Hi Marta, a group of public hospitals is about to tender for a chair that slowly bends and straightens a patient's elbow after surgery (continuous passive motion). Sessions run up to an hour, and physios set it up for someone new several times a day. We'd build 300 a year. The tender is won on price, so it has to cost us no more than €2,500 to make.

Patients weigh up to 135 kg. Their shoulders sit 465 to 605 mm above the seat, upper arms are 260 to 320 mm from joint to joint, and it's 300 to 350 mm from elbow to palm. Forearm and hand weigh up to 3 kg. The elbow has to go from -10 to 135 degrees at up to 120 degrees a minute, with 15 N·m at the joint. The physio also needs to set the upper arm anywhere from 30 to 140 degrees up from the body, and 30 to 70 degrees forward of straight sideways, to the nearest 10. Left and right arms both have to work, and changing over can't need tools. People will push themselves up on the armrest with 750 N, 100 mm in from its end.

One nurse has to move the thing, so 32 kg at most. The frame and wheels must stay within 620 mm width to park between beds. Empty, it should stand on a 10 degree slope however it was left. It runs from a 230 V ward socket on 50 W, IP20, under IEC 60601-1. The patient needs a stop button that cuts the motors, and the arm mustn't drop when power goes. Whatever touches skin has to wipe clean or come off for washing.

The designer's answer:

**What the arm asks of the machine**

Only the elbow moves during a session. Everything else fits the machine to the patient and can be set by hand, except raising the arm, which is heavy enough to want a motor.

With the elbow axis level, a 3 kg forearm with its centre at 0.2 m needs 3 × 9.81 × 0.2 = 5.9 N·m. The splint and its slide, about 0.7 kg at 0.35 m, add 2.4 N·m. The 15 N·m asked for then leaves about 7 N·m for a stiff joint in the worst pose.

**One arm set for both sides**

Two complete arms, one on each side, would make changing over trivial. I estimate an arm set at 10 kg, so a 30.5 kg machine would become 40.5 kg, over the limit, and the second head and drive would eat the cost target. I use one set that moves across. Two column guides stand 500 mm apart on a pair of 16 mm rails behind the backrest. The column lifts out of one and drops into the other, and the rest changes over with knobs, thumb screws, plungers and a ball lock pin.

**Finding the shoulder**

The head could turn about the patient's own shoulder on a curved track, but that puts a large arc round the body. A plain swivel on the column is cheaper. Its price is that the shoulder centre wanders: 110 mm sideways between 30° and 70° forward. The side slide has 211 mm of travel, which leaves about 100 mm for different shoulder widths. At 70° the centre would also stand only 34 mm in front of the backrest. The head's own 51 mm slide brings that to 82 mm.

Height is set in sixteen positions, 12 mm apart. A sprung plunger carries the column, so it can't fall when the knob is loosened. A motor or gas spring would save the physio a 10 kg lift, but it adds cost to a machine that is bought on price.

**Bending the elbow**

A motor in the shoulder head with a belt to the elbow would keep weight off the arm. But the upper arm changes length by 60 mm, and the belt would need 120 mm of take-up. So the drive hangs on the elbow's own axis, its middle 140 mm below the arm.

A planetary gearhead straight on the joint would let the forearm fall when power goes, and would need a brake. A single-start worm has a lead angle of only 4.1° and holds by itself once friction passes 0.07. It is module 1.25 in case-hardened 16MnCr5, on a bronze wheel of 40 teeth. A bought 10 W gearmotor gives 1.1 N·m at 16 rpm. At an assumed 35% worm efficiency that is 1.1 × 40 × 0.35 = 15.4 N·m, and 16 × 360 / 40 = 144° a minute.

The 15 mm shaft stands still in a yoke and the housing turns round it on two 6002 bearings, 35 mm apart. Two angular-contact bearings keep the worm's thrust off the gearhead. Only one of the yoke's arms is held, so I let its 5 mm pin take the whole 25 N·m of the current limit: 25 / 0.013 = 1,920 N per shear plane, or about 120 MPa in the coiled pin. A pin inside the case stops the wheel 3° past each end of the range.

**Raising the arm clear of the waist**

The shoulder uses the same gearbox one size up: 3 × 36 × 0.39 = 42 N·m, if its larger worm reaches 39%. The patient's forearm, level and straight, needs 3 × 9.81 × 0.52 = 15 N·m. I estimate the links at 20 N·m more. The upper arm's own weight takes most of what remains, so the arm is raised with the elbow bent.

The elbow drive hangs on the body's side and would meet the waist at low angles. The controller stops at 60°, and a sprung plunger in the gear case stops the arm 4° lower if the controller fails. For lower settings the elbow unit is clamped on the other way up and the plunger is pulled.

**Holding the arm without crowding it**

At 135° the forearm folds back against the upper arm, so a rigid cuff all round would be in its way. The rigid saddle lies only under and behind the arm; the rest is 4 mm foam and a strap. The forearm rides on a 10 mm square steel bar inside a half-inch tube. A hand at 390 mm and 25 N·m bend the bar to about 125 MPa. Face teeth lock the splint's rotation in 15° steps.

**Chair, armrest and a base of full width**

The side frames are welded from 30 mm steel tube, with a 3 mm wall in the runners and 1.5 mm elsewhere. With 1,350 N in the middle of the seat, just over 135 kg, the front cross tube takes 897 N. That is 449 N × 165 mm = 74 N·m at each bearer, or 96 MPa in 25 × 2 mm tube.

An outrigger 150 mm further out would steady the empty chair but make the base 703 mm wide. A 553 mm base on 1.5 mm runners would tip at about 8° with every slide out. So the base takes 32 mm more on each side, which makes it 617 mm wide, and the thicker runners add 1.1 kg close to the floor.

For the armrest, 750 N acts 96 mm in front of the post: 72 N·m. IEC 60601-1 asks for a tensile safety factor of 2.5, which allows 470 / 2.5 = 188 MPa in S355. A grooved 16 mm post, a 6 mm plate and a hoop of 2.5 mm wall would reach 200 to 215 MPa. So the post is 20 mm thick and runs in a 26.9 × 3.2 mm tube, the plate is 8 mm and the hoop's wall 4 mm. That gives about 130 MPa in the post across its grooves and holes, 108 MPa in the plate and 179 MPa in the hoop beside the post.

A knob alone would hold the armrest's height by friction, and a slip means a fall. A sprung plunger therefore drops into holes 10 mm apart in the post. Its 6 mm pin takes the 750 N at 27 MPa, and the knob only takes out the play.

**What 300 a year pays for**

Frames are sawn, coped and laser-cut steel that needs no tooling. Gear cases are milled aluminium, since 600 a year of two sizes won't carry die-casting tools. The housings of head, elbow drive and hand control are moulded ABS with 2.5 mm walls and 1.5° draft, and one tool makes both halves of the elbow drive's cover. Constant sections such as the saddle and the yoke's shoe are cut from extrusions. The head slide and the upper arm run in milled acetal liners, so neither tube needs a precise bore. Gearmotors, bearings, potentiometers, supply, knobs, plungers, wheels and feet are bought.

**Power, cords and stopping**

A bought medical supply turns mains into 24 V in an earthed steel box behind the backrest. The STOP button drops a relay that feeds both motor bridges. Three cords leave the box through keyed sockets. All three are coiled, because the pieces that they feed are moved to fit the patient.

**Putting it together and servicing it**

The frame is welded and coated, then the seat, backrest, supply box and carriage go on. Each gearbox is closed first, and its worm and motor then screw into mesh as one cartridge. They come out the same way for service, with the lid in place. Head, elbow unit and splint slide into place after that, and the armrest and hand control follow. Stop screws keep the head, upper arm and forearm slides captive when a knob is undone.

**Check against the brief**

- Elbow range and speed: met, -10 to 135° and 144° a minute. Torque: to be tested. The 15.4 N·m rests on the assumed 35% worm efficiency, and below 34% it falls short. With the cuff set close to the elbow, a thick forearm presses into its foam before 135°. That has to be tried on thick arms, and the cuff's front end cut back if it stops them.
- Hour-long sessions: not shown. The elbow motor's heat at 15 N·m has to be worked out and tested.
- Body sizes: met. Shoulder about 445 to 625 mm, upper arm 235 to 356 mm, palm 270 to 390 mm.
- Arm position: missed. The settings are there, 20 to 160° up, and 0 to 90° forward in steps of 10°, but the waist stop doesn't yet make all of them safe. Below 60° the elbow unit must be turned over, which costs the physio time. From 60° forward, a short arm has to be set higher than that, or have the unit turned over, to keep the drive off the body. Plunger and controller must instead stop where the shortest arm clears, and the unit is turned over more often. That angle has to be worked out for slim and stout bodies, at each setting forward. Lifting torque is to be tested.
- Either arm without tools: met.
- 135 kg patient: met. Sitting in the middle of the seat puts 96 MPa in the stainless cross tube, a factor of 500 / 96 = 5.2. Top tube and runner tie each raked front leg to its upright, so the leg's two welded ends share 830 N × 162 mm = 134 N·m: 67 N·m, or about 75 MPa. Weight 60 mm in from the front edge adds about half to both, which still leaves a factor of 3.
- Armrest, 750 N: met. The hoop is the weakest part, with a factor of 470 / 179 = 2.6. At the lowest setting the plate rests on the post; higher up the plunger's pin carries the load.
- Mass: not shown until the first machine is weighed. The pieces add up to about 30.5 kg, which leaves 1.5 kg, and the foot named below has to come out of that.
- Base width: met, 617 mm over the bumper rings. Rails and arm stand out further above it, so they need more room between beds. With the side slide at 250 mm the rails keep within 532 mm; the arm's room has to be worked out.
- 10° slope: missed, since the chair can also be left without its armrest. With every slide out and the armrest in place it should stand, which is to be tested. The arm's 10 kg then have their centre about 595 mm from the middle of the chair, and the armrest's 3.4 kg stand 215 mm out on the other side. That puts the chair's centre of gravity (10 × 595 - 3.4 × 215) / 30.5 = 171 mm from the middle, so 134 mm inside the runner's edge. It is at most 0.66 m up, and 134 / 660 makes 11°. Without the armrest the centre of gravity is 10 × 595 / 27.1 = 220 mm from the middle, only 85 mm inside the edge, and the chair tips at about 7°. With the armrest on the arm's own side it is no better. So the instructions have the armrest put back opposite the arm before the chair is left, but that alone doesn't meet the need. The chair isn't safe to push, though. With the slides out it resists with 30.5 × 9.81 × 0.134 = 40 N·m, and about 45 N pressed down on the palm of a straight, level arm can tip it. IEC 60601-1's push of 15% of the weight, 45 N on a palm 1.4 m from the runner, makes 63 N·m. A sign against pushing on the head's panels, not in the model yet, and instructions to fold the arm in before the chair is moved or left don't cure that. Slope and push both need a foot that folds out beyond the runner on the arm's side, and a catch that keeps the arm in until it is down, and the foot down until the arm is back in. Its reach has to be worked out, and so has the tilt backward with the arm raised.
- 50 W: met. The motors are limited to (0.32 + 0.7) × 24 = 24.5 W and the 5 V side takes 2.5 W, which leaves 23 W for losses.
- 230 V, IP20 and IEC 60601-1: designed for, to be tested, except that the push above already fails.
- Stop: met, the relay cuts both motors. No drop: the worms hold at rest once friction passes 0.08, but holding under vibration is to be tested, and if they creep the motors need brakes.
- Cleaning: met. Vinyl wipes clean; cuff, pads and straps come off.
- €2,500: not costed. The single arm set, hand-set axes and brakeless worms serve it, but pieces, tools and labour have to be priced before release.

The waist stop's new angle isn't in the model that follows yet, nor is the fold-out foot with its catch. Both hold up the release.

design.py (build123d, millimetres) builds the pieces and their assembly, and ends with product, the parts list, where each made piece names the folder of its shop programs. Its other words: bodies: what moves as one, the first standing still; joins: how the copies of a body hold; joints: a tree, each at 0 in the pose drawn; stops: copies that meet at the end of a range; couples: gears, screws, belts and cables; cables: drawn only; order: each copy with the way it comes from, and how far; show: about six seconds of the product at work; seat: steadied by a rider; carries: the load of its use; yearly: how many are made in a year; spec: the ratings, loads, sizes and flows of such a product; drives: what moves each axis; tools: tool points with their payload. Part 1 of 4:

FILE: design.py
"""Chair-mounted elbow CPM machine: a worm drive under the elbow bends the forearm from -10 to 135 degrees."""
import math
from functools import cache
from types import SimpleNamespace as Sizes

from build123d import *


# ---- Settings of the axes as the machine stands, and their ranges
SIDE, SIDE_RANGE = 162, (88.5, 300)  # left-hand column guide from the middle of the chair; the outer third serves an arm plane that is far forward
HEIGHT, HEIGHT_RANGE, HEIGHT_STEP = 181, (85, 265), 12  # swivel hub above the middle of the rails: the shoulder axis stands 445 to 625 above the seat
PLANE, PLANE_RANGE, PLANE_STEP = 40, (0, 90), 10  # arm plane, forward of the frontal plane
AXIS_X, AXIS_RANGE = 83, (83, 134)  # shoulder axis along the head bar: brings it forward again when the arm plane is far forward
ABDUCTION, ABDUCTION_RANGE, WAIST_LIMIT = 63, (20, 160), 60
UPPER_ARM, UPPER_ARM_RANGE = 324, (235, 356)  # shoulder axis to elbow axis
CUFF_AT, CUFF_RANGE = 154, (126, 154)  # elbow axis to the arm strap
FLEXION, FLEXION_RANGE = 50, (-10, 135)
GRIP, GRIP_RANGE = 305, (270, 390)  # elbow axis to the palm
TWIST_RANGE = (-90, 90)
REST, REST_RANGE, REST_STEP = 272, (242, 352), 10  # armrest above the top tubes

# ---- Threads, knobs and sliding fits
PITCH = {3: 0.5, 4: 0.7, 5: 0.8, 6: 1, 8: 1.25}
CLEAR = {3: 3.4, 4: 4.5, 5: 5.5, 6: 6.6, 8: 9}
KNOB_D, STUD_L, TIP_D, TIP_L, STOP_SCREW_L = 32, 16, 4, 2, 12
SIDE_STOP_L, CUFF_SCREW_L = 14, 10  # thumb screws; the cuff's is short, to pass the head's cover on either arm
NUT_PILOT, NUT_H = 8, 5  # DIN 929 M6 weld nut
GROOVE_W, GROOVE_DEPTH, STOP_PLAY = 4.2, 1.5, 0.3  # a stop screw's tip runs clear of the floor and keeps the slide captive when its knob is undone
INDEX_PIN, INDEX_HOLE, INDEX_STROKE, INDEX_THREAD, INDEX_NUT = 6, 6.1, 6, (12, 1.5, 13), (19, 10, 14.8)  # thread: size, pitch, length; DIN 929 weld nut: flats, height, pilot
BAR_CORNER = 1
LINER_FIT, LINER_PLAY, LINER_CHAMFER, LINER_NOTCH = 0.05, 0.1, 0.8, 6.2  # the acetal liners of the head slide and the upper arm, in their tubes and round their bars
DRAFT, WALL = 1.5, 2.5  # mouldings

# ---- Side frames and wheels
TUBE, RUNNER, TRACK = (30, 1.5), (30, 3), 290  # heavy runners and the full width steady the empty chair
RUNNER_Z, RUNNER_Y, TOP_TUBE_Y = 22, (-358, 250), (-208, 230)  # the runners reach back far enough to carry the raised arm
UPRIGHT_Y, STRUT_Y, RING_Y = 167, (-190, -28), (-185, 192)
SEAT_Z, SEAT_TILT, EAR = 364, 5, 6  # EAR: a coped tube stops this short of the other's axis
CROSS, CROSS_Y = (25, 2), (-168, 115)  # welded to the top tubes all round, they keep the side frames upright
STUB_Y, STUB_L = 125, 60
WHEEL_D, WHEEL_W, AXLE_Y, AXLE_Z, LUG_T, AXLE_L = 125, 30, 276, 64.5, 5, 46  # the wheels reach the floor when the chair is tipped back 5 degrees, well before it balances

# ---- Seat and backrest
BEARER_X, BEARER_T, BEARER_TOP, BEARER_FLANGE = 125, 3, 43, 34
SEAT_SCREWS = [(x, y) for x in (-103, 103) for y in (-145, 35)]
SEAT_SIZE, SEAT_MID, BACK_SIZE, BACK_MID = (362, 336, 16, 10, 70), -73, (332, 392, 36, 10, 55), -109
BOARD_T, SEAT_FOAM, BACK_FOAM, VINYL, TNUT_D = 12, 38, 42, 1, 7.5
PAD_R, SEAM_ANGLES, SEAM_R, SEAM_DEPTH = 26, (38, 52), 3, 0.6  # a double stitched seam runs round each cover's shoulder
BACK_Y, BACK_Z, BACK_TILT = 216, 757, 10
POST, POST_X, POST_TOP, BACK_BAR_Z, LUG_PITCH, BACK_LUG_T = (25, 1.5), 60, 66, -325, 45, 8
BLOCK_T, BLOCK_H, HOLDER_T, HOLDER_Z, SIDE_KNOB_X, BOX_BOLT_Z = 15, 120, 6, (-53, 53), 35, (-129, -270)
POST_Y = -BLOCK_T - POST[0] / 2

# ---- Side slide, column and swivel
RAIL, RAIL_Z, RAIL_SPAN, RAIL_PLAY = (16, 3), (-37.5, 37.5), 500, 0.2
GUIDE, GUIDE_Z, GUIDE_KNOB_Z, GUIDE_PIN_Z = (32, 3), (-120, 59), 32, -70  # the knob's tip bears midway between two index holes
LINER_L, LINER_BORE, LINER_BARB, CATCH_D, CATCH_Z = 12, 28.6, 29.3, 29.5, (9.5, 12.5)  # each liner snaps into a groove in its guide
COLUMN, COLUMN_L, HUB_D, HUB_H, PIVOT_D, COLLAR_T, STOP_R = (25, 3), 365, 40, 32, 26, 8, 16.5
INDEX_R, INDEX_T, INDEX_TOP, INDEX_LUG_T, PIVOT_BORE, CAP_D, CAP_T = 52, 5, -17, 8, 13, 32, 5
HEAD_DROP, CHEEK_T, CHEEK_X, CHEEK_TOP = 63, 5, (12, 6, -10), 85  # two cheeks hang the head bar below the hub, so that it comes down beside the guide for a small patient
HEAD_BAR, HEAD_BAR_X, SHOE = (50, 20, 3), (22, 170), (60, 30, 2)  # tubes: width, height, wall; they lie flat, to bear the twist of the arm's weight far apart
SHOE_X, SHOE_KNOB_X, SHOE_STOP_X, CHASSIS_T = (AXIS_X - 44, AXIS_X + 36), AXIS_X + 23, AXIS_X - 23, 5
HANDLE, HANDLE_R, HANDLE_W, HANDLE_L, HANDLE_Z, HANDLE_LEAN = (14, 1.5), 21, 136, 64, 76, 22  # a stirrup over the column that leans away from all that the motors move

# ---- Shoulder head
HEAD_SIZE, HEAD_MID, HEAD_FRONT, HEAD_REAR, PANEL_RIM, PANEL_T = (202, 156, 13, 15, 26), (AXIS_X + 40, 94), 67.5, 12, 15, 0.5
AXIS_Z, SHOULDER_Y, LINK_Y, HEAD_SEAM = 93, -150, 87, SHOE[0] / 2  # the head stands midway over its bar, so that either face can be the front
FACE_SCREWS, BUSH_BEARING, SHAFT_CLEAR, WAIST_CLEAR = [(-70, 42), (70, 42)], 14, 22, 17

# ---- Worm drives, single-start and self-locking, greased for life
BACKLASH, BEARING_Z, POCKET_FLOOR, SPIGOT, POT_T, POT_FLAT = 0.1, 13, -12, 3, 6.5, 1
WHEEL_FOOT, WHEEL_TOP, WHEEL_PRESS, KEY_L = -11.5, 12, 0.02, 22
OVERTRAVEL, STOP_TOP, REBATE_FLOOR, GEAR_STOP_BEARING = 3, -8, -7.5, -90  # a pin in the case's floor ends the wheel's turn 3 degrees past each end of the range
WAIST_PIN, WAIST_STROKE, WAIST_THREAD = 5, 5, (8, 1, 17)  # thread: size, pitch, length
# The worm's thrust goes into two angular-contact bearings that face each other. A shim behind the tail bearing is picked for each gearbox, from 0.2 to 1, to leave them under 0.05 of end play.
TAIL_SHIM = 0.5
BEARINGS = {"708": (8, 22, 7, 12), "7000": (10, 26, 8, 14.6), "71901": (12, 24, 6, 15.8), "71902": (15, 28, 7, 19.2), "6002": (15, 32, 9, 20.4), "6004": (20, 42, 12, 26.4)}
GEARS = {
    "Elbow": Sizes(module=1.25, teeth=40, worm_d=17.5, centre=33.8, face=10, hob=21, hub=26, thread=13, neck=11, collar=15, main="6002", nose="708", tail="71901", shim=17, nose_x=17, key=5, relief=24,
                   stop_hub=46, stop_r=21, stop_pin=(5, 12), turn=FLEXION_RANGE, pocket=55, x=(-36, 32), y=(-32, 50), z=(-30, 17), lid_top=25, screw=3, lid_screws=(27, -26, 17),
                   plate_screws=(19.5, 13), plate=(46, 35, 5), motor=(37, 26, 28, 66), offset=7, pilot=16, motor_shaft=(6, 21), motor_screws=11, pot=(34, 21)),
    "Head": Sizes(module=1.75, teeth=36, worm_d=23.4, centre=43.3, face=13, hob=28, hub=34, thread=16, neck=13.5, collar=19, main="6004", nose="7000", tail="71902", shim=20, nose_x=22, key=6, relief=32,
                  stop_hub=59, stop_r=27, stop_pin=(6, 14), turn=[angle - 90 for angle in ABDUCTION_RANGE], pocket=70, x=(-44, 39), y=(-39, 62), z=(-30, 19), lid_top=28, screw=4, lid_screws=(33, -32, 22),
                  plate_screws=(24, 14.5), plate=(57, 42, 6), motor=(48, 30, 36, 78), offset=10, pilot=20, motor_shaft=(8, 25), motor_screws=13.5, pot=(40, 26)),
}
SEAL, SEAT_PRESS, SEAT_SLIP, SPIGOT_PLAY = (15, 24, 5), 0.01, 0.01, 0.08  # seats K7; the worm's nose journal g6 and its tail seat H7, so that it can be drawn out with its motor

# ---- Upper arm
LINK, LINK_L, LINK_LINER_L, LINK_KNOB_X, LINK_STOP_X, LINK_HUB_D, LINK_HUB_L = (20, 35, 2), 212, 70, 190, 166, 35, 24
HANGER_T, HANGER_W, HANGER_TOP, DOWEL, DOWEL_X, DOWEL_HOLE = 8, 46, 11, (6, 16), (-15, 15), 6.1
LINK_BAR, LINK_BAR_X = (10, 25), (-215, HANGER_W / 2)
BRIDGE_D, BRIDGE_T, BRIDGE_Z, BRIDGE_STUD = 44, 8, -17.5, (8, 25)
CUFF_R, CUFF_T, CUFF_AXIS, CUFF_RIM, CUFF_X = 44, 4, (14, 1), 6, (-CUFF_AT - 82, -CUFF_AT + 72)  # as it closes round an arm 80 across; it opens forward for a thicker one
SADDLE_W, SADDLE_SEAT, SADDLE_WALL, SADDLE_BOSS, SADDLE_PLAY, SADDLE_TOP = 52, 8, 3, 6, 0.15, 6
TONGUE_AXIS, TONGUE_R, TONGUE_TIP, RING_SEAT = (18, -3), 45, -4, (62, -1)
BRACKET_T, BRACKET_Z, SHELL_SCREWS = LINK_BAR[0], (-43, -23), [(x, BRIDGE_Z) for x in DOWEL_X]
SHELL_W, SHELL_T, SHELL_TOP, SHELL_NOSE, PAD_D, PAD_T = 148, 4, 32, 50, 76, 10
HANGER_Y = LINK_Y - LINK_BAR[0] / 2 - HANGER_T
SHELL_Y, BRACKET_Y, BRACKET_MID = HANGER_Y - SHELL_T, HANGER_Y + HANGER_T, sum(BRACKET_Z) / 2

# ---- Elbow drive and its yoke
DRIVE_Z, DRIVE_X, DRIVE_W, DRIVE_H, DRIVE_BOSS, DRIVE_CROWN = -140, (-112, 46), 112, 35, (30, 46), 5
COVER_SCREWS, SPACER_X, SPACER_L, PAD_W, BUSH_D, BUSH_L = [(39.5, -22), (39.5, 22)], -82, 50, 86, 9, 7
CORD_X, CORD_NOSE = -50, (8, 16)  # the cord leaves the under side, where the yoke's web never passes
DRIVE_PANEL, YOKE_SPACER = ((-102, 33), 46), (15.2, 24, 2.8)
YOKE_W, YOKE_T, YOKE_L, YOKE_IN, YOKE_OUT, YOKE_BORE, YOKE_HUB_L, WEB_T = 22, 10, 149, 49, 68, 13, 15, 12
WEB_Y, YOKE_LOCK_Y, YOKE_PLAY = YOKE_L - WEB_T / 2, 117, 0.1
YOKE_SHOE_W, YOKE_SHOE_Y, YOKE_SHOE_ROOF, YOKE_SHOE_LIP, HANGER_SCREWS = 39, (88, 138), 4, 5, [(x, y) for x in (-15.3, 15.3) for y in (104, 130)]
YOKE_TOP = DRIVE_Z + YOKE_OUT
CHANNEL_W, CHANNEL_H, CHANNEL_T, CHANNEL_SCREW_Y, CHANNEL_SCREW_Z = 92, 68, 3, 37, 10
SLIDER_W, SLIDER_T, SLIDER_X, SLIDER_Z, FOOT_SCREW_Z, BAR_FOOT = 20, 10, 52, (-184, -80), (-91, -129), (14, 6)

# ---- Forearm bar and hand splint
FORE_BAR, FORE_TUBE, FORE_HEEL, FORE_Z, FORE_BAR_END, FORE_TUBE_X, FORE_KNOB_X, FORE_STOP_X = 10, (12.7, 1.2), 8, -110, 324, (130, 359), 141, 166  # the bar slides in the half-inch tube as it is drawn
TWIST_Z, EYE_D, EYE_L, TWIST_PIN, TWIST_STOP_D, TWIST_STOP_R, TWIST_STOP_L = -36, 28, 13, 12, 3, 10, 8
SERRATIONS, CREST, RELIEF_D, RELIEF_DEPTH, LOCK_T, LOCK_HEX, LOCK_LIFT = 24, 0.55, 19, 1.2, 6, 10, 2  # face teeth lock the splint in steps of 15 degrees
SPINE_W, SPINE_T, SPINE_START, SPINE_SCREW_X = 28, 6, 240, (252, 320)
SPLINT_X, SPLINT_W, SPLINT_T, SPLINT_FLOOR, WRIST_RIM, PALM_RIM, PALM_X = (158, 348), 86, 4, -56, 14, -37, 292
RIDGES, RIDGE_T, RIDGE_R = [(-19, 15), (0, 20), (19, 15)], 5, 32  # between the fingers: where each stands across the palm pad, and its centre along it
UPRIGHT_X = FORE_TUBE_X[1] + FORE_BAR / 2
EYE_X = UPRIGHT_X - EYE_L / 2

# ---- Straps: from and to along the limb, and the circles (y, z, radius; plus turns left) that each is wound round
TAB_T, TAB_BINDING_T = 2, 3
STRAP_T, BINDING_T, BINDING_W, WEBBING_T, WEBBING_EDGE = 3, 4, 5, 1, 13
RING_WIRE, RING_PITCH = 3, {"Arm": 22, "Wrist": 14, "Hand": 14}
STRAPS = {
    "Arm": ((-CUFF_AT - 31, -CUFF_AT + 31), [(44, -49.5, 0), (*TONGUE_AXIS, -46.5), (*CUFF_AXIS, -45.5), (63, 24, 6), (*CUFF_AXIS, 50), (*TONGUE_AXIS, 51), (22, -54, 0)]),
    "Wrist": ((161, 209), [(45.6, -24, 0), (20.5, 12, 26), (-45.5, 25.7, -6), (12, 8, -40), (51, -6, 0)]),
    "Hand": ((264, 312), [(44, -51.5, 0), (52, -57.5, -6), (-28, -38.5, -25), (2, -25, -45), (56.5, -38, 6), (3, -27, 60), (-84, -15, 0)]),
}
TAB_PATH = [(-44.9, -28, 0), (-52.1, 7, 5.5), (-56.5, -6, 0)]
FOLD = {"Arm": 3, "Wrist": 2, "Hand": 4}  # the circle at which a strap doubles back through its ring
RING_ANCHORS = {"Arm": RING_SEAT, "Wrist": TAB_PATH[1][:2], "Hand": STRAPS["Hand"][1][1][:2]}

# ---- Armrest and hand control
HOOP, HOOP_X, HOOP_Y, HOOP_Z, HOOP_R, HOOP_END = (16, 4), -230, (-125, 70), 24, 32, -90
SOCKET, SOCKET_L, SOCKET_KNOB_X, SOCKET_HOLE = (20, 1.8), 310, -143, 20.3
REST_POST_D, REST_TUBE, REST_Y, REST_POST_TOP, REST_TUBE_Z, REST_KNOB_Z, REST_PIN_Z = 20, (26.9, 3.2), -40, 234, 98, 118, 140
REST_PLATE_W, REST_PLATE_T, REST_PLATE_Y, REST_WINDOWS = 54, 8, (-158, 104), [(-116, -62), (44, 90)]  # under the tray
TRAY_SIZE, TRAY_MID, TRAY_H, TRAY_TOE, LIP = (106, 340, 14), -26, 10, 11, (12, 215, 22)
TRAY_RIB_X, TRAY_RIB_Y = (-26, 0, 26), range(-166, 115, 35)
TRAY_SCREWS, CRADLE_BOLTS = [(x, y) for x in (-19, 19) for y in (-140, -50, 30, 94)], [(0, -149), (0, -131)]
CONTROL_AT, CONTROL_YAW, CONTROL_SIZE, CONTROL_TOP, CONTROL_BOTTOM = (-194, -292), -4, (90, 166, 10), 12, 20
BOOT_W, BOOT_T, FRONT_BOOT_L, REAR_BOOT_L, KEYPAD_SIZE, DISPLAY_Y = 97, 3, 60, 34, (74, 128), -56
REAR_FOOT, STOP_KEY_AT, STOP_KEY_D = 3, (-22, -24.5), 13
WIRE_D, WIRE_R, CRADLE_W, CRADLE_Y, CRADLE_T = 6, 12, 104, (-18, 92, 132), 3
FINGER_X, FINGER_W, CRADLE_PIN = (-22, 22), 24, (4, 8)
PCB_T, KEY_BOARD, KEY_BOARD_Z, CONTROL_SCREWS = 1.6, (76, 156), -3, [(x, y) for x in (-32, 32) for y in (-73, 73)]

# ---- Supply box behind the backrest
BOX_W, BOX_Z, BOX_D, BOX_T, BOX_LIP = 140, (-290, -110), 64, 1, 13
MAIN_BOARD, MAIN_BOARD_Z, STANDOFF_L, SUPPLY_Z, SUPPLY_PITCH = (116, 76), -173, 8, -238, 98
TRAY_STUDS, LID_STUD = [(-25, -277), (-43, -277)], (-52, -258)  # earth: one stud for the inlet's wire, two for the wire that bonds the lid
BOARD_SCREWS = [(x, y) for x in (-53, 53) for y in (-33, 33)]
LID_SCREWS = [(x, z) for x in (-56, 56) for z in (BOX_Z[0] + 8, BOX_Z[1] - 8)]
SOCKET_X, SOCKET_Y, INLET_AT, INLET_SIZE = (-42, 0, 42), 31, (20, 27), (47, 27)
BOX_BACK = BOX_D - BLOCK_T

X, Y, Z = Vector(1, 0, 0), Vector(0, 1, 0), Vector(0, 0, 1)
UP, DOWN, CUT = (Align.CENTER, Align.CENTER, Align.MIN), (Align.CENTER, Align.CENTER, Align.MAX), Mode.SUBTRACT


def at(x, y, z, way=Z, x_dir=None):
    """A place whose z axis points the given way."""
    return Location(Plane((x, y, z), x_dir=x_dir, z_dir=way))


def spot(frame, x=0, y=0, z=0):
    return (frame * Pos(x, y, z)).position


def heading(frame, way):
    return spot(frame, *way) - frame.position


# ---- The frames of the links
SEAT = Pos(0, 0, SEAT_Z) * Rot(-SEAT_TILT, 0, 0)
BACK = Pos(0, BACK_Y, BACK_Z) * Rot(-BACK_TILT, 0, 0)
MAST = BACK * Pos(SIDE, 0, HEIGHT)
SWIVEL = MAST * Rot(0, 0, -PLANE)
HEAD = SWIVEL * Pos(0, 0, -HEAD_DROP)
ARM = HEAD * Pos(AXIS_X, SHOULDER_Y, AXIS_Z) * Rot(0, 90 - ABDUCTION, 0)
ELBOW = ARM * Pos(UPPER_ARM, 0, 0)
FORE = ELBOW * Rot(0, 0, -FLEXION)
DRIVE = FORE * Pos(0, 0, DRIVE_Z)
YOKE = ELBOW * Pos(0, 0, DRIVE_Z)
FACE = HEAD * at(HEAD_MID[0], HEAD_SEAM, HEAD_MID[1], -Y, X)
TRAY = SEAT * Pos(HOOP_X, REST_Y, REST) * Rot(0, 0, TRAY_TOE)
CONTROL_Z = REST - REST_PLATE_T - CONTROL_TOP - BOOT_T - 2
CONTROL = SEAT * Pos(*CONTROL_AT, CONTROL_Z) * Rot(0, 0, CONTROL_YAW)
CASES = {"Elbow": DRIVE, "Head": HEAD * at(AXIS_X, HEAD_SEAM + GEARS["Head"].z[0], AXIS_Z, -Y, -X)}
WHEEL_ANGLE = {"Elbow": FLEXION, "Head": ABDUCTION - 90}
BACK_BAR = spot(SEAT.inverse() * BACK, 0, POST_Y, BACK_BAR_Z)
UPRIGHT_L = SEAT_Z - UPRIGHT_Y * math.tan(math.radians(SEAT_TILT)) - RUNNER_Z
STRUT = spot(SEAT, 0, STRUT_Y[1], 0) - Vector(0, STRUT_Y[0], RUNNER_Z)
STRUT_RAKE = STRUT.get_angle(Z)
LINK_SEATS = [spot(CASES["Head"].inverse() * HEAD, 0, s * (SHOULDER_Y + LINK_Y), 0).Z for s in (-1, 1)]  # along the head's shaft: for the right arm and for the left


def travel(setting, limits):
    return [limit - setting for limit in limits]


# ---- Features
def drill(places, d, depth):
    """Holes that go into the work against each place's z axis."""
    with Locations(*places):
        Cylinder(d / 2, depth, align=DOWN, mode=CUT)


def tap(places, d, depth):
    """Blind threads, drilled two pitches deeper."""
    drill(places, d, depth)
    drill(places, d - PITCH[d], depth + 2 * PITCH[d])


def countersink(places, d, depth):
    """Clearance holes for ISO 10642 heads."""
    drill(places, CLEAR[d], depth)
    with Locations(*places):
        Cone(d / 2, 1.12 * d, 0.62 * d, align=DOWN, mode=CUT)


def lead_in(place, d, size=0.4):
    with Locations(place):
        Cone(d / 2, d / 2 + size, size, align=DOWN, mode=CUT)


def cross_hole(z, d, way=X):
    with Locations(at(0, 0, z, way)):
        Cylinder(d / 2, 80, mode=CUT)


def knob_hole(z, side, way=X):
    """The hole in one wall of a tube that centres a weld nut."""
    drill([at(*(way * side / 2 + Z * z), way)], NUT_PILOT, side / 2)


def groove(face, ends, width=GROOVE_W, depth=GROOVE_DEPTH, way=X):
    """A round-ended groove along z between two centres."""
    with BuildSketch(Plane(way * face + Z * (sum(ends) / 2), x_dir=Z, z_dir=way)) as slot:
        SlotCenterToCenter(abs(ends[1] - ends[0]), width)
    extrude(slot.sketch, -depth, mode=CUT)


def arc_groove(face, radius, bearings, width, depth):
    """A round-ended groove about z that rises into a face."""
    with BuildSketch(Plane.XY.offset(face)) as slot:
        with BuildLine():
            middle = CenterArc((0, 0), radius, bearings[0], bearings[1] - bearings[0], mode=Mode.PRIVATE)
        SlotArc(middle, width)
    extrude(slot.sketch, depth, dir=Z, mode=CUT)


def polar(radius, bearing, z=0):
    return Vector(radius, 0, z).rotate(Axis.Z, bearing)


def steps(limits, step):
    return range(limits[0], limits[1] + 1, step)


def round_tube(size, start, end):
    with BuildSketch(Plane.XY.offset(start)) as ring:
        Circle(size[0] / 2)
        Circle(size[0] / 2 - size[1], mode=CUT)
    extrude(ring.sketch, end - start)


def corner_radius(size):
    return round(1.5 * size[-1], 1)


def box_section(size, start, end):
    """A tube of width, height and wall, or of side and wall."""
    w, h, wall = size[0], *size[-2:]
    with BuildSketch(Plane.XY.offset(start)) as ring:
        RectangleRounded(w, h, corner_radius(size))
        RectangleRounded(w - 2 * wall, h - 2 * wall, corner_radius(size) - wall, mode=CUT)
    extrude(ring.sketch, end - start)


def square_bar(side, start, end):
    with BuildSketch(Plane.XY.offset(start)) as section:
        RectangleRounded(side, side, BAR_CORNER)
    extrude(section.sketch, end - start)


def lathe(profile):
    """Revolves (diameter, z) corners about z."""
    with BuildSketch(Plane.XZ) as section:
        Polygon(*[(d / 2, z) for d, z in profile], align=None)
    revolve(section.sketch, Axis.Z)


def block(x, y, z, mode=Mode.ADD):
    with Locations((sum(x) / 2, sum(y) / 2, sum(z) / 2)):
        Box(x[1] - x[0], y[1] - y[0], z[1] - z[0], mode=mode)


def outline(corners, plane=Plane.XY):
    """A polygon of (x, y, radius) corners."""
    area = sum(a[0] * b[1] - a[1] * b[0] for a, b in zip(corners, corners[1:] + corners[:1]))
    with BuildSketch(plane) as shape:
        Polygon(*[c[:2] for c in (corners if area > 0 else corners[::-1])], align=None)
        for x, y, radius in corners:
            if radius:
                fillet(shape.vertices().sort_by_distance((x, y, 0))[0], radius)
    return shape.sketch


def rounded(x, y, radius, plane=Plane.XY):
    return outline([(x[0], y[0], radius), (x[1], y[0], radius), (x[1], y[1], radius), (x[0], y[1], radius)], plane)


def pillow(size, inset=0):
    """A rectangle with bowed sides and round corners: width, height, bow of the sides, bow of top and bottom, corner radius."""
    w, h, side_bow, top_bow, radius = size
    with BuildSketch() as shape:
        Rectangle(2 * w, 2 * h)
        for side, (reach, bow, chord) in enumerate([(w / 2, side_bow, h / 2 - top_bow), (h / 2, top_bow, w / 2 - side_bow)] * 2):
            arc = round((chord ** 2 + bow ** 2) / 2 / bow)
            with Locations(Rot(0, 0, 90 * side) * Pos(arc - reach, 0)):
                Circle(arc - inset, mode=Mode.INTERSECT)
        fillet(shape.vertices(), radius - inset)
    return shape.sketch


def dome(sketch, height, radius, draft=DRAFT):
    """A drafted body with a rounded top edge."""
    with BuildPart(mode=Mode.PRIVATE) as body:
        extrude(sketch, height, dir=Z, taper=draft)
        if radius:
            fillet(body.faces().sort_by(Axis.Z)[-1].edges(), radius)
    return body.part


def boss(points, d, foot, top, mode=Mode.ADD):
    """Drafted bosses or wells, d across at the foot and widening toward the top."""
    with Locations(*[(x, y, foot) for x, y in points]):
        Cone(d / 2, d / 2 + (top - foot) * math.tan(math.radians(1)), top - foot, align=UP, mode=mode)


def pilots(points, d, mouth, depth):
    """Cored holes for thread-forming screws, entered from below."""
    with Locations(*[(x, y, mouth) for x, y in points]):
        Cone(d / 2 + depth / 200, d / 2 - depth / 200, depth, align=UP, mode=CUT)


def notch(plane, width, height, depth):
    """A drafted opening in a moulding's rim."""
    lean = height * math.tan(math.radians(3))
    extrude(outline([(-width / 2 - lean, 0, 0), (width / 2 + lean, 0, 0), (width / 2, height, 0), (-width / 2, height, 0)], plane), depth, both=True, mode=CUT)


def band(circles, thickness, plane):
    """The section of a strip whose middle runs from a point round circles (x, y, radius; plus turns left) to a point."""
    runs = []
    for (ax, ay, ar), (bx, by, br) in zip(circles, circles[1:]):
        angle = math.atan2(by - ay, bx - ax) - math.asin((br - ar) / math.hypot(bx - ax, by - ay))
        runs.append(Vector(math.sin(angle), -math.cos(angle)))
    with BuildSketch(plane) as section:
        with BuildLine():
            ends = []
            for side in (thickness / 2, -thickness / 2):
                touch = [[Vector(x, y) + normal * (r + side) for x, y, r in circles[k:k + 2]] for k, normal in enumerate(runs)]
                for start, end in touch:
                    Line(start, end)
                for before, after, normal in zip(touch, touch[1:], runs):
                    TangentArc(before[1], after[0], tangent=Vector(-normal.Y, normal.X))
                ends.append((touch[0][0], touch[-1][1]))
            for pair in zip(*ends):
                Line(*pair)
        make_face()
    return section.sketch


def folded(points, thickness, plane, radius=None):
    """The section of sheet whose middle is bent square at each inner point."""
    middle = (radius or thickness) + thickness / 2
    circles = [(*points[0], 0)]
    for a, b, c in zip(*[[Vector(p) for p in points[k:]] for k in range(3)]):
        into, out = (b - a).normalized(), (c - b).normalized()
        centre = b + (out - into) * middle
        circles.append((centre.X, centre.Y, math.copysign(middle, into.cross(out).Z)))
    return band(circles + [(*points[-1], 0)], thickness, plane)


def bent_rod(points, radius, d, wall=0):
    with BuildLine(mode=Mode.PRIVATE) as path:
        FilletPolyline(*points, radius=radius)
    with BuildSketch(Plane(points[0], z_dir=Vector(points[1]) - Vector(points[0]))) as section:
        Circle(d / 2)
        if wall:
            Circle(d / 2 - wall, mode=CUT)
    sweep(section.sketch, path.wire())


# ---- Chair
def make_runner():
    with BuildPart() as runner:
        round_tube(RUNNER, *RUNNER_Y)
    return runner.part


def make_top_tube():
    with BuildPart() as tube:
        round_tube(TUBE, *TOP_TUBE_Y)
    return tube.part


def make_upright():
    with BuildPart() as tube:
        round_tube(TUBE, EAR, UPRIGHT_L - EAR)
        cross_hole(0, TUBE[0], Y)
        cross_hole(UPRIGHT_L, TUBE[0], Y.rotate(Axis.X, -SEAT_TILT))
    return tube.part


def make_strut():
    with BuildPart() as tube:
        round_tube(TUBE, EAR, round(STRUT.length) - EAR)
        cross_hole(0, TUBE[0], Y.rotate(Axis.X, STRUT_RAKE))
        cross_hole(STRUT.length, TUBE[0], Y.rotate(Axis.X, STRUT_RAKE - SEAT_TILT))
    return tube.part


def make_wheel_lug():
    root = UPRIGHT_Y + TUBE[0] / 2 - AXLE_Y
    with BuildPart() as lug:
        extrude(outline([(root, -20, 0), (16, -14, 12), (16, 14, 12), (root, 20, 0)]), LUG_T / 2, both=True)
        cross_hole(0, CLEAR[8], Z)
    return lug.part


def make_stub():
    with BuildPart() as tube:
        round_tube(CROSS, 9, STUB_L)
        cross_hole(0, TUBE[0])
    return tube.part


def make_cross_tube():
    with BuildPart() as tube:
        round_tube(CROSS, 9 - TRACK, TRACK - 9)
        for x in (-TRACK, TRACK):
            cross_hole(x, TUBE[0])
    return tube.part


def make_socket_tube():
    """Takes the armrest hoop from either side."""
    with BuildPart() as tube:
        round_tube(SOCKET, -SOCKET_L / 2, SOCKET_L / 2)
        knob_hole(SOCKET_KNOB_X, SOCKET[0])
        knob_hole(-SOCKET_KNOB_X, SOCKET[0])
    return tube.part


def make_right_bearer():
    """Carries the seat on its flange and the backrest on its horn."""
    bend, horn_y, horn_z = BEARER_TOP - 2 * BEARER_T, round(BACK_BAR.Y), round(BACK_BAR.Z) + 17
    with BuildPart() as bearer:
        extrude(outline([(-192, -22, 12), (152, -22, 14), (horn_y + 18, horn_z, 16), (horn_y - 18, horn_z, 16), (horn_y - 22, bend - 3, 12), (66, bend - 3, 1),
                         (66, bend, 0), (-160, bend, 0), (-160, bend - 3, 1), (-192, bend - 3, 6)], Plane.YZ.offset(-BEARER_X)), BEARER_T)
        web, top = BEARER_T / 2 - BEARER_X, BEARER_TOP - BEARER_T / 2
        extrude(folded([(web, bend - 1), (web, top), (BEARER_FLANGE - BEARER_X, top)], BEARER_T, Plane.XZ.offset(160)), 226, dir=Y)
        drill([at(-BEARER_X, y, 0, -X) for y in CROSS_Y], CROSS[0] + 0.3, BEARER_T)
        drill([at(-BEARER_X, y, HOOP_Z, -X) for y in HOOP_Y], SOCKET_HOLE, BEARER_T)
        drill([at(-BEARER_X, BACK_BAR.Y, BACK_BAR.Z - drop, -X) for drop in (0, LUG_PITCH)], CLEAR[8], BEARER_T)
        drill([(x, y, BEARER_TOP) for x, y in SEAT_SCREWS if x < 0], CLEAR[6], BEARER_T)
    return bearer.part


def make_left_bearer():
    with BuildPart() as bearer:
        mirror(make_right_bearer(), Plane.YZ)
    return bearer.part


def board(size, holes):
    with BuildPart() as panel:
        extrude(pillow(size, VINYL), -BOARD_T)
        drill([(x, y, 0) for x, y in holes], TNUT_D, BOARD_T)
    return panel.part


def foam(size, height):
    with BuildPart() as pad:
        add(dome(pillow(size, VINYL), height, PAD_R))
    return pad.part


def padding(size, height, skin=0):
    """Foam and board together, grown by the thickness of a skin and drawn in along the seams."""
    with BuildPart(mode=Mode.PRIVATE) as pad:
        add(dome(pillow(size, VINYL - skin), height + skin, PAD_R + skin))
        extrude(pillow(size, VINYL - skin), -BOARD_T)
        for angle in SEAM_ANGLES:
            out, up, _ = polar(PAD_R + SEAM_R - SEAM_DEPTH, angle)
            inset = VINYL + (height - PAD_R) * math.tan(math.radians(DRAFT)) + PAD_R - out
            path = (Pos(0, 0, height - PAD_R + up) * pillow(size, inset)).wire()
            with BuildSketch(Plane(path @ 0, z_dir=path % 0)) as stitch:
                Circle(SEAM_R - skin)
            sweep(stitch.sketch, path, mode=CUT)
    return pad.part


def upholstery(size, height):
    with BuildPart() as cover:
        add(padding(size, height, VINYL))
        add(padding(size, height), mode=CUT)
    return cover.part


def make_seat_board():
    return board(SEAT_SIZE, [(x, y - SEAT_MID) for x, y in SEAT_SCREWS])


def make_seat_foam():
    return foam(SEAT_SIZE, SEAT_FOAM)


def make_seat_cover():
    return upholstery(SEAT_SIZE, SEAT_FOAM)


BACK_BOLTS = [(x, z) for z in HOLDER_Z + BOX_BOLT_Z for x in (-POST_X, POST_X)]


def make_back_board():
    return board(BACK_SIZE, [(x, z - BACK_MID) for x, z in BACK_BOLTS])


def make_back_foam():
    return foam(BACK_SIZE, BACK_FOAM)


def make_back_cover():
    return upholstery(BACK_SIZE, BACK_FOAM)


BACK_BAR_END = BEARER_X - BEARER_T - BACK_LUG_T


def make_back_bar():
    with BuildPart() as tube:
        round_tube(CROSS, -BACK_BAR_END, BACK_BAR_END)
    return tube.part


def make_back_lug():
    with BuildPart() as lug:
        extrude(rounded((-17, 17), (-LUG_PITCH - 14, 17), 14), BACK_LUG_T / 2, both=True)
        drill([(0, -drop, BACK_LUG_T / 2) for drop in (0, LUG_PITCH)], 8, BACK_LUG_T)
    return lug.part


def make_back_post():
    with BuildPart() as post:
        box_section(POST, BACK_BAR_Z + EAR, POST_TOP)
        cross_hole(BACK_BAR_Z, CROSS[0])
        for z in HOLDER_Z + BOX_BOLT_Z:
            cross_hole(z, CLEAR[6], Y)
    return post.part


def make_rail_block():
    """Half of a plain bearing for both rails."""
    with BuildPart() as half:
        with BuildSketch():
            Rectangle(BLOCK_H, BLOCK_T, align=(Align.CENTER, Align.MIN))
            with Locations(*[(z, 0) for z in RAIL_Z]):
                Circle(RAIL[0] / 2 + RAIL_PLAY, mode=CUT)
        extrude(amount=POST[0] / 2, both=True)
        drill([at(z, BLOCK_T, 0, Y) for z in HOLDER_Z], CLEAR[6], BLOCK_T)
    return half.part


SIDE_STOPS = [(SIDE_KNOB_X, RAIL_Z[0]), (-SIDE_KNOB_X, RAIL_Z[1])]  # the thumb screw's hole for the left arm and for the right


def make_holder_plate():
    """Its knob presses the upper rail beside a block, where neither can bend."""
    half = POST_X + POST[0] / 2
    with BuildPart() as plate:
        extrude(rounded((-half, half), (-BLOCK_H / 2, BLOCK_H / 2), 6), HOLDER_T)
        extrude(rounded((12 - POST_X, POST_X - 12), (-27, 27), 12), HOLDER_T, mode=CUT)
        drill([(x, z, HOLDER_T) for x, z in BACK_BOLTS[:4]], CLEAR[6], HOLDER_T)
        drill([(x, z, HOLDER_T) for x, z in [(SIDE_KNOB_X, RAIL_Z[1]), *SIDE_STOPS]], 6, HOLDER_T)
    return plate.part


# ---- Supply box
def make_box_tray():
    floor, lip, low, high = BOX_T / 2 - BLOCK_T, BOX_BACK - BOX_T / 2, BOX_Z[0] + BOX_T / 2, BOX_Z[1] - BOX_T / 2
    inside = BOX_T - BLOCK_T
    with BuildPart() as tray:
        extrude(folded([(lip, low + BOX_LIP), (lip, low), (floor, low), (floor, high), (lip, high), (lip, high - BOX_LIP)], BOX_T, Plane.YZ), BOX_W / 2, both=True)
        drill([at(x, inside, z, Y) for x, z in BACK_BOLTS[4:]], CLEAR[6], BOX_T)
        drill([at(x, inside, MAIN_BOARD_Z + z, Y) for x, z in BOARD_SCREWS], 4.2, BOX_T)
        drill([at(s * SUPPLY_PITCH / 2, inside, SUPPLY_Z, Y) for s in (-1, 1)], 3, BOX_T)
        drill([at(x, inside, z, Y) for x, z in TRAY_STUDS], 4, BOX_T)
        drill([at(x, BOX_BACK, z, Y) for x, z in LID_SCREWS], 4.2, BOX_T)
        drill([(x, SOCKET_Y, BOX_Z[1]) for x in SOCKET_X], 16.2, BOX_T)
        with Locations((*INLET_AT, BOX_Z[0])):
            Box(*INLET_SIZE, 4 * BOX_T, mode=CUT)  # IEC 60320 C14 snap-in module
    return tray.part


def make_box_lid():
    side, face = BOX_W / 2 + 0.3 + BOX_T / 2, BOX_BACK + BOX_T / 2
    with BuildPart() as lid:
        extrude(folded([(-side, 0.5 - BLOCK_T), (-side, face), (side, face), (side, 0.5 - BLOCK_T)], BOX_T, Plane.XY.offset(BOX_Z[0])), BOX_Z[1] - BOX_Z[0], dir=Z)
        drill([at(x, BOX_BACK + BOX_T, z, Y) for x, z in LID_SCREWS], CLEAR[3], BOX_T)
        drill([at(LID_STUD[0], BOX_BACK + BOX_T, LID_STUD[1], Y)], 4, BOX_T)
        with BuildSketch(Plane.XZ.offset(-BOX_BACK)):
            with Locations((0, sum(BOX_Z) / 2)), GridLocations(10, 90, 9, 2):
                SlotOverall(30, 2.5, rotation=90)
        extrude(amount=-BOX_T, mode=CUT)
    return lid.part


def make_controller_board():
    with BuildPart() as pcb:
        Box(*MAIN_BOARD, PCB_T, align=UP)
        drill([(x, y, PCB_T) for x, y in BOARD_SCREWS], 3.2, PCB_T)
    return pcb.part


# ---- Side slide, column and swivel
RAIL_GROOVE = [RAIL_SPAN + SIDE_KNOB_X - side for side in (SIDE_RANGE[0] - 1, SIDE_RANGE[1])]


def make_rail():
    """The thumb screw's groove keeps the column from going further out than any patient needs; the upper rail is turned end for end, for the right arm."""
    with BuildPart() as rail:
        round_tube(RAIL, 13, RAIL_SPAN - 13)
        for end in (0, RAIL_SPAN):
            cross_hole(end, GUIDE[0])
        groove(RAIL[0] / 2, RAIL_GROOVE, way=-Y)
    return rail.part


def make_column_guide():
    with BuildPart() as guide:
        round_tube(GUIDE, *GUIDE_Z)
        drill([at(0, 0, z, Z * z) for z in GUIDE_Z], LINER_BORE, LINER_L + 2)
        drill([at(0, 0, z - math.copysign(CATCH_Z[0], z), Z * z) for z in GUIDE_Z], CATCH_D, CATCH_Z[1] - CATCH_Z[0])
        knob_hole(GUIDE_KNOB_Z, GUIDE[0], Y)
        drill([at(0, GUIDE[0] / 2, GUIDE_PIN_Z, Y)], INDEX_NUT[2], GUIDE[0] / 2)
    return guide.part


LINER_SEAT, BARB_Z = LINER_BORE - 0.05, -CATCH_Z[0] - 0.2
LINER = [(COLUMN[0] + 0.3, -LINER_L), (LINER_SEAT - 0.5, -LINER_L), (LINER_BARB, BARB_Z - 0.5), (LINER_BARB, BARB_Z), (LINER_SEAT, BARB_Z), (LINER_SEAT, 0), (GUIDE[0] - 1, 0), (GUIDE[0] - 1, 2),
         (COLUMN[0] + 1.3, 2), (COLUMN[0] + 0.3, 1.5)]
COLUMN_TOP = -HUB_H / 2 - COLLAR_T


def make_guide_liner():
    with BuildPart() as liner:
        lathe(LINER)
    return liner.part


COLUMN_GROOVE = [GUIDE_KNOB_Z - height for height in (HEIGHT_RANGE[0] - 1, HEIGHT_RANGE[1])]
COLUMN_HOLES = [GUIDE_PIN_Z - height for height in steps(HEIGHT_RANGE, HEIGHT_STEP)]


def make_column():
    """The guide's plunger drops into a row of holes, carries the weight and keys the column; the knob takes out the play. The second row is for the right-hand guide, a quarter turn on."""
    with BuildPart() as column:
        round_tube(COLUMN, COLUMN_TOP - COLUMN_L, COLUMN_TOP)
        for way in (Y, -X):
            groove(COLUMN[0] / 2, COLUMN_GROOVE, way=way)
            drill([at(*(way * COLUMN[0] / 2 + Z * z), way) for z in COLUMN_HOLES], INDEX_HOLE, COLUMN[0] / 2)
    return column.part


PIVOT_STUB, PIVOT_RUN, PIVOT_TOP = COLUMN[0] - 2 * COLUMN[1] - 0.3, PIVOT_D - 0.08, HUB_H / 2 + 0.2
PIVOT = [(0, COLUMN_TOP - 22), (PIVOT_STUB - 2, COLUMN_TOP - 22), (PIVOT_STUB, COLUMN_TOP - 21), (PIVOT_STUB, COLUMN_TOP), (HUB_D, COLUMN_TOP), (HUB_D, -HUB_H / 2), (PIVOT_RUN, -HUB_H / 2),
         (PIVOT_RUN, PIVOT_TOP - 1), (PIVOT_RUN - 2, PIVOT_TOP), (0, PIVOT_TOP)]
STOP_D, STOP_L, STOP_BEARING = 3, 12, 135  # the stop pin and where it stands on the collar


def hub_profile(bore, d, length):
    return [(bore + 1, -length / 2), (d - 1, -length / 2), (d, 0.5 - length / 2), (d, length / 2 - 0.5), (d - 1, length / 2), (bore + 1, length / 2), (bore, length / 2 - 0.5), (bore, 0.5 - length / 2)]


SWIVEL_HUB, LINK_HUB = hub_profile(PIVOT_D, HUB_D, HUB_H), hub_profile(BEARINGS[GEARS["Head"].main][0], LINK_HUB_D, LINK_HUB_L)


def make_swivel_pivot():
    with BuildPart() as pivot:
        lathe(PIVOT)
        drill([Rot(0, 0, STOP_BEARING) * Pos(STOP_R, 0, -HUB_H / 2)], STOP_D, COLLAR_T)
        drill([(0, 0, -HUB_H / 4)], PIVOT_BORE, COLUMN_L)
        tap([(0, 0, PIVOT_TOP)], 6, 13)
    return pivot.part


INDEX_BEARINGS = [180 - plane for plane in steps(PLANE_RANGE, PLANE_STEP)]
INDEX_SEAT = INDEX_TOP + 1 + INDEX_THREAD[2]


def make_index_plate():
    """Stands round the pivot's collar; the plunger on the hub's tail locks the arm plane in its holes."""
    ends = [polar(2 * INDEX_R, bearing) for bearing in (INDEX_BEARINGS[0] + PLANE_STEP, STOP_BEARING, INDEX_BEARINGS[-1] - PLANE_STEP)]
    with BuildPart() as plate:
        with BuildSketch():
            Polygon((0, 0), *[(p.X, p.Y) for p in ends[::-1]], align=None)
            Circle(INDEX_R + 8, mode=Mode.INTERSECT)
            Circle(HUB_D / 2, mode=CUT)
            fillet(vertices().sort_by_distance((0, 0, 0))[-2:], 5)
        extrude(amount=-INDEX_T)
        drill([polar(INDEX_R, bearing) for bearing in INDEX_BEARINGS], INDEX_HOLE, INDEX_T)
    return plate.part


def make_index_lug():
    with BuildPart() as lug:
        with BuildSketch():
            add(outline([(-INDEX_R - 12, -11, 10), (0, -18, 0), (0, 18, 0), (-INDEX_R - 12, 11, 10)]))
            Rectangle(HUB_D - 12, HUB_D, mode=CUT)
            Circle(HUB_D / 2, mode=CUT)
        extrude(amount=-INDEX_LUG_T)
        drill([(-INDEX_R, 0, 0)], INDEX_THREAD[0], INDEX_LUG_T)
    return lug.part


def make_swivel_hub():
    """The pin on the pivot's collar runs in the arc groove and ends the swing."""
    with BuildPart() as hub:
        lathe(SWIVEL_HUB)
        arc_groove(-HUB_H / 2, STOP_R, [STOP_BEARING + plane for plane in PLANE_RANGE], STOP_D + 0.2, STOP_L - COLLAR_T + 0.5)
    return hub.part


SHOE_GROOVE = [SHOE_STOP_X + move for move in travel(AXIS_X, AXIS_RANGE)]


def make_head_cheek():
    """Its foot passes the guide's knob and the rails, its neck the index plate and the head's covers."""
    (foot, neck, back), root, half, hub = CHEEK_X, HEAD_BAR_X[0], HEAD_BAR[1] / 2, HEAD_DROP - HUB_H / 2 + 1
    with BuildPart() as cheek:
        extrude(outline([(foot, -half, 3), (root, -half, 0), (root, half, 0), (SHOE_X[0] - 2, half, 0), (SHOE_X[0] - 2, half + 8, 10), (HUB_D / 2, HEAD_DROP + 2, 20), (HUB_D / 2, CHEEK_TOP, 10),
                         (back, CHEEK_TOP, 9), (back, hub, 5), (neck, hub, 3)]), CHEEK_T / 2, both=True)
    return cheek.part


def make_head_bar():
    with BuildPart() as bar:
        box_section(HEAD_BAR, *HEAD_BAR_X)
        groove(HEAD_BAR[0] / 2, SHOE_GROOVE)
    return bar.part


GRIP_BAR = Vector(0, 0, HANDLE_Z) + (Z * HANDLE_L).rotate(Axis.Y, -HANDLE_LEAN)
HANDLE_PATH = [point for s in (-1, 1) for point in [(0, s * (HUB_D / 2 + CHEEK_T), HANDLE_Z), (0, s * HANDLE_W / 2, HANDLE_Z), (GRIP_BAR.X, s * HANDLE_W / 2, GRIP_BAR.Z)][::-s]]


def make_lifting_handle():
    with BuildPart() as handle:
        bent_rod(HANDLE_PATH, HANDLE_R, *HANDLE)
    return handle.part


# ---- Shoulder head
def make_head_shoe():
    with BuildPart() as shoe:
        box_section(SHOE, *SHOE_X)
        knob_hole(SHOE_KNOB_X, SHOE[1], -Y)
        knob_hole(SHOE_STOP_X, SHOE[0])
    return shoe.part


def liner_channel(bar):
    """Half the width of a liner's channel, and its depth."""
    return bar[0] / 2 + LINER_PLAY, bar[1] / 2 + LINER_PLAY


def slide_liner(tube, bar, ends, notches, holes=()):
    """Half of the acetal lining between a bar and its tube; the screws that pass through its notches keep it in."""
    (half, depth), (w, h) = liner_channel(bar), [side / 2 - tube[2] - LINER_FIT for side in tube[:2]]
    with BuildPart() as liner:
        block((-w, w), (-h, -LINER_PLAY), ends)
        chamfer(liner.edges().filter_by(Axis.Z).group_by(Axis.Y)[0], LINER_CHAMFER)
        block((-half, half), (-depth, 0), ends, CUT)
        for z in notches:
            block((-w, w), (-LINER_NOTCH / 2, 0), (z - LINER_NOTCH / 2, z + LINER_NOTCH / 2), CUT)
        for z in holes:
            drill([at(0, -h, z, -Y)], CLEAR[6], h)
    return liner.part


def make_shoe_liner():
    return slide_liner(SHOE, HEAD_BAR, SHOE_X, [SHOE_STOP_X], [SHOE_KNOB_X])


def lid_points(g):
    x, near, far = g.lid_screws
    return [(s * x, y) for s in (-1, 1) for y in (near, far)]

CHASSIS_SCREWS = [(AXIS_X - x, AXIS_Z - y) for x, y in lid_points(GEARS["Head"])]
SPACERS = [(HEAD_MID[0] + x, HEAD_MID[1] + z) for x, z in FACE_SCREWS]
WAIST_AT = polar(GEARS["Head"].stop_r, GEAR_STOP_BEARING + WAIST_LIMIT - ABDUCTION_RANGE[0])  # the second stop, in the gear case


def make_head_chassis():
    """Welded to the back of the shoe, where it takes the stop screw. The shaft and the waist stop pass through its window."""
    (left, right), back, foot = SHOE_X, HEAD_SEAM + CHASSIS_T, corner_radius(SHOE) - SHOE[1] / 2
    (inner, arm_z), (outer, _) = SPACERS
    with BuildPart() as plate:
        with BuildSketch(Plane.XZ.offset(-back)):
            add(outline([(left, foot, 2), (right, foot, 2), (right, 40, 20), (AXIS_X + 42, 60, 20), (AXIS_X + 42, arm_z - 8, 8), (outer + 8, arm_z - 8, 7), (outer + 8, arm_z + 8, 7),
                         (inner - 11, arm_z + 8, 8), (inner - 11, 60, 8), (left, 40, 10)]))
            SlotCenterPoint((AXIS_X, AXIS_Z - 13), (AXIS_X, AXIS_Z), 48, mode=CUT)
            SlotCenterPoint((AXIS_X, AXIS_Z), (AXIS_X - WAIST_AT.X, AXIS_Z - WAIST_AT.Y), WAIST_CLEAR, mode=CUT)
        extrude(amount=CHASSIS_T)
        drill([at(x, back, z, Y) for x, z in CHASSIS_SCREWS], CLEAR[5], CHASSIS_T)
        drill([at(x, back, z, Y) for x, z in SPACERS], CLEAR[4], CHASSIS_T)
        drill([at(SHOE_STOP_X, back, 0, Y)], 6, CHASSIS_T)
    return plate.part


SHAFT_HOLE = (AXIS_X - HEAD_MID[0], AXIS_Z - HEAD_MID[1])
REAR_HOLES = [((-SHAFT_HOLE[0], SHAFT_HOLE[1]), SHAFT_CLEAR), ((WAIST_AT.X - SHAFT_HOLE[0], SHAFT_HOLE[1] - WAIST_AT.Y), WAIST_CLEAR)]


def head_bush(side=1):
    """Where the cord leaves the seam, in the bowed under side."""
    w, h, side_bow, bow, _ = HEAD_SIZE
    arc = round(((w / 2 - side_bow) ** 2 + bow ** 2) / 2 / bow)
    return Pos(0, arc - h / 2) * Rot(0, 0, side * BUSH_BEARING) * at(0, -arc, 0, -Y)


@cache
def head_front_skin():
    with BuildPart(mode=Mode.PRIVATE) as skin:
        add(dome(pillow(HEAD_SIZE), HEAD_FRONT, 12))
        extrude(Pos(0, 0, HEAD_FRONT) * pillow(HEAD_SIZE, PANEL_RIM), -PANEL_T, mode=CUT)
    return skin.part


def make_head_front_cover():
    with BuildPart() as cover:
        add(head_front_skin())
        add(dome(pillow(HEAD_SIZE, WALL), HEAD_FRONT - WALL, 12 - WALL), mode=CUT)
        drill([(*SHAFT_HOLE, HEAD_FRONT)], SHAFT_CLEAR, WALL)
        drill([head_bush() * Pos(0, 0, 1)], BUSH_D, 2 * WALL)
        drill([(x, y, HEAD_FRONT) for x, y in FACE_SCREWS], CLEAR[4], WALL)
    return cover.part


@cache
def head_rear_skin():
    with BuildPart(mode=Mode.PRIVATE) as skin:
        add(dome(pillow(HEAD_SIZE), HEAD_REAR, 8))
        extrude(Pos(0, 0, HEAD_REAR) * pillow(HEAD_SIZE, PANEL_RIM), -PANEL_T, mode=CUT)
        boss(FACE_SCREWS, 8.5, CHASSIS_T + 2, HEAD_REAR + 1, CUT)
    return skin.part


def make_head_rear_cover():
    with BuildPart() as cover:
        add(head_rear_skin())
        add(dome(pillow(HEAD_SIZE, WALL), HEAD_REAR - WALL, 8 - WALL), mode=CUT)
        boss(FACE_SCREWS, 12.5, CHASSIS_T, HEAD_REAR - 1)
        boss(FACE_SCREWS, 8.5, CHASSIS_T + 2, HEAD_REAR + 1, CUT)
        drill([(x, y, HEAD_REAR) for x, y in FACE_SCREWS], CLEAR[4], HEAD_REAR)
        for (x, y), d in REAR_HOLES:
            drill([(x, y, HEAD_REAR)], d, WALL)
        drill([head_bush(-1) * Pos(0, 0, 1)], BUSH_D, 2 * WALL)
        notch(Plane((HEAD_MID[0] - sum(SHOE_X) / 2, -HEAD_SIZE[1] / 2, 0), x_dir=X, z_dir=-Y), SHOE_X[1] - SHOE_X[0] + 1, CHASSIS_T + 0.4, 20)
    return cover.part


def make_head_panel():
    with BuildPart() as panel:
        extrude(pillow(HEAD_SIZE, PANEL_RIM + 0.3), PANEL_T)
        drill([(*SHAFT_HOLE, PANEL_T)], SHAFT_CLEAR, PANEL_T)
        drill([(x, y, PANEL_T) for x, y in FACE_SCREWS], CLEAR[4], PANEL_T)
    return panel.part


def make_head_rear_panel():
    with BuildPart() as panel:
        extrude(pillow(HEAD_SIZE, PANEL_RIM + 0.3), PANEL_T)
        for (x, y), d in REAR_HOLES + [(screw, 9) for screw in FACE_SCREWS]:
            drill([(x, y, PANEL_T)], d, PANEL_T)
    return panel.part


# ---- Worm drives: the wheel turns about z, the worm lies along x
def lead_angle(g):
    return math.asin(g.module / g.worm_d)


def lead(g):
    return math.pi * g.module / math.cos(lead_angle(g))


def wheel_radius(g):
    return g.teeth * g.module / 2 / math.cos(lead_angle(g))


def plate_points(g):
    """The motor plate's screws, in the motor's coordinates."""
    return [(g.offset + s * g.plate_screws[0], t * g.plate_screws[1]) for s in (-1, 1) for t in (-1, 1)]


def motor_points(g):
    return [(g.offset + s * g.motor_screws, t * g.motor_screws) for s in (-1, 1) for t in (-1, 1)]


def worm_axis(g, x=0):
    return at(x, g.centre, 0, X, -Y)


def case_block(g):
    """Pocket, bearing seats and threads that both gear cases have."""
    (_, main, main_w, _), (_, nose, nose_w, nose_ring), tail = BEARINGS[g.main], BEARINGS[g.nose], BEARINGS[g.tail][1]
    drill([(0, 0, g.z[1])], g.pocket, g.z[1] - POCKET_FLOOR)
    drill([(0, 0, 0)], main - SEAT_PRESS, BEARING_Z + main_w)
    drill([polar(g.stop_r, GEAR_STOP_BEARING, STOP_TOP)], *g.stop_pin)
    rear = [at(g.x[0], g.centre, 0, -X)]
    drill(rear, tail + SEAT_SLIP, g.nose_x - 2 - g.x[0])
    drill(rear, nose - SEAT_PRESS, g.nose_x + nose_w - g.x[0])
    drill(rear, round(nose_ring) + 3, g.nose_x + nose_w + 1 - g.x[0])
    tap([(x, y, g.z[1]) for x, y in lid_points(g)], g.screw, 2 * g.screw + 1)
    tap([at(g.x[0], g.centre - u, v, -X) for u, v in plate_points(g)], g.screw, g.screw + 3)
    for place, d in (((0, 0, g.z[1]), g.pocket), ((0, 0, POCKET_FLOOR), main - SEAT_PRESS), (rear[0], tail + SEAT_SLIP)):
        lead_in(place, d)


def make_elbow_gear_case():
    """Its front pad passes through the covers and carries the forearm."""
    g, half = GEARS["Elbow"], PAD_W / 2
    (rear, front), (near, far), (floor, top) = g.x, g.y, g.z
    with BuildPart() as case:
        extrude(outline([(rear, near, 6), (front, near, 6), (front, far, 4), (rear, far, 1)], Plane.XY.offset(floor)), top - floor)
        extrude(outline([(20, near, 0), (front, near, 7), (front, -half, 2), (DRIVE_X[1], -half, 2), (DRIVE_X[1], half, 2), (front + 5, half, 7), (front, far, 0), (20, far, 0)], Plane.XY), top, both=True)
        case_block(g)
        drill([(0, 0, 0)], SEAL[1], -floor - 2)
        drill([(0, 0, 0)], SEAL[0] + 2, -floor)
        tap([at(x, y, s * top, s * Z) for x, y in COVER_SCREWS for s in (-1, 1)], 3, 8)
        tap([at(DRIVE_X[1], s * CHANNEL_SCREW_Y, 0, X) for s in (-1, 1)] + [at(DRIVE_X[1], 0, s * CHANNEL_SCREW_Z, X) for s in (-1, 1)], 4, 9)
    return case.part


def make_head_gear_case():
    g = GEARS["Head"]
    (rear, front), (near, far), (floor, top) = g.x, g.y, g.z
    with BuildPart() as case:
        extrude(outline([(rear, near, 6), (front, near, 6), (front, far, 16), (rear, far, 1)], Plane.XY.offset(floor)), top - floor)
        case_block(g)
        drill([(0, 0, 0)], g.relief, -floor)
        drill([WAIST_AT], WAIST_THREAD[0], -floor)
        tap([at(x, y, floor, -Z) for x, y in lid_points(g)], 5, 10)
    return case.part


def make_gear_lid(kind):
    g = GEARS[kind]
    _, main, main_w, _ = BEARINGS[g.main]
    foot, spigot = g.z[1] - SPIGOT, g.pocket - SPIGOT_PLAY
    with BuildPart() as lid:
        extrude(rounded(g.x, (g.y[0], -g.y[0]), 6, Plane.XY.offset(g.z[1])), g.lid_top - g.z[1])
        lathe([(0, foot), (spigot - 0.8, foot), (spigot, foot + 0.4), (spigot, g.z[1]), (0, g.z[1])])
        drill([at(0, 0, foot, -Z)], main - SEAT_PRESS, BEARING_Z + main_w - foot)
        lead_in(at(0, 0, foot, -Z), main - SEAT_PRESS)
        drill([(0, 0, g.lid_top)], g.relief, g.lid_top)
        drill([(x, y, g.lid_top) for x, y in lid_points(g)], CLEAR[g.screw], g.lid_top)
        drill([(0, s * g.pot[1], g.lid_top) for s in (-1, 1)], 3, g.lid_top)
    return lid.part


def make_motor_plate(kind):
    g = GEARS[kind]
    length, width, thick = g.plate
    with BuildPart() as plate:
        extrude(rounded((g.offset - length / 2, g.offset + length / 2), (-width / 2, width / 2), 3), thick)
        drill([(0, 0, thick)], g.pilot, thick)
        drill([(x, y, thick) for x, y in plate_points(g)], CLEAR[g.screw], thick)
        countersink([(x, y, thick) for x, y in motor_points(g)], g.screw, thick)
    return plate.part


def wheel_tip(g):
    return round(2 * wheel_radius(g) + 3 * g.module)


def wheel_profile(g):
    bore, tip, half = BEARINGS[g.main][0] - WHEEL_PRESS, wheel_tip(g), g.face / 2
    return [(bore + 1, WHEEL_FOOT), (g.stop_hub, WHEEL_FOOT), (g.stop_hub, -half), (tip, -half), (tip, half), (g.hub, half), (g.hub, WHEEL_TOP - 0.5), (g.hub - 1, WHEEL_TOP),
            (bore + 1, WHEEL_TOP), (bore, WHEEL_TOP - 0.5), (bore, WHEEL_FOOT + 0.5)]


def keyway_top(g):
    return BEARINGS[g.main][0] / 2 + g.key / 2 - 0.2
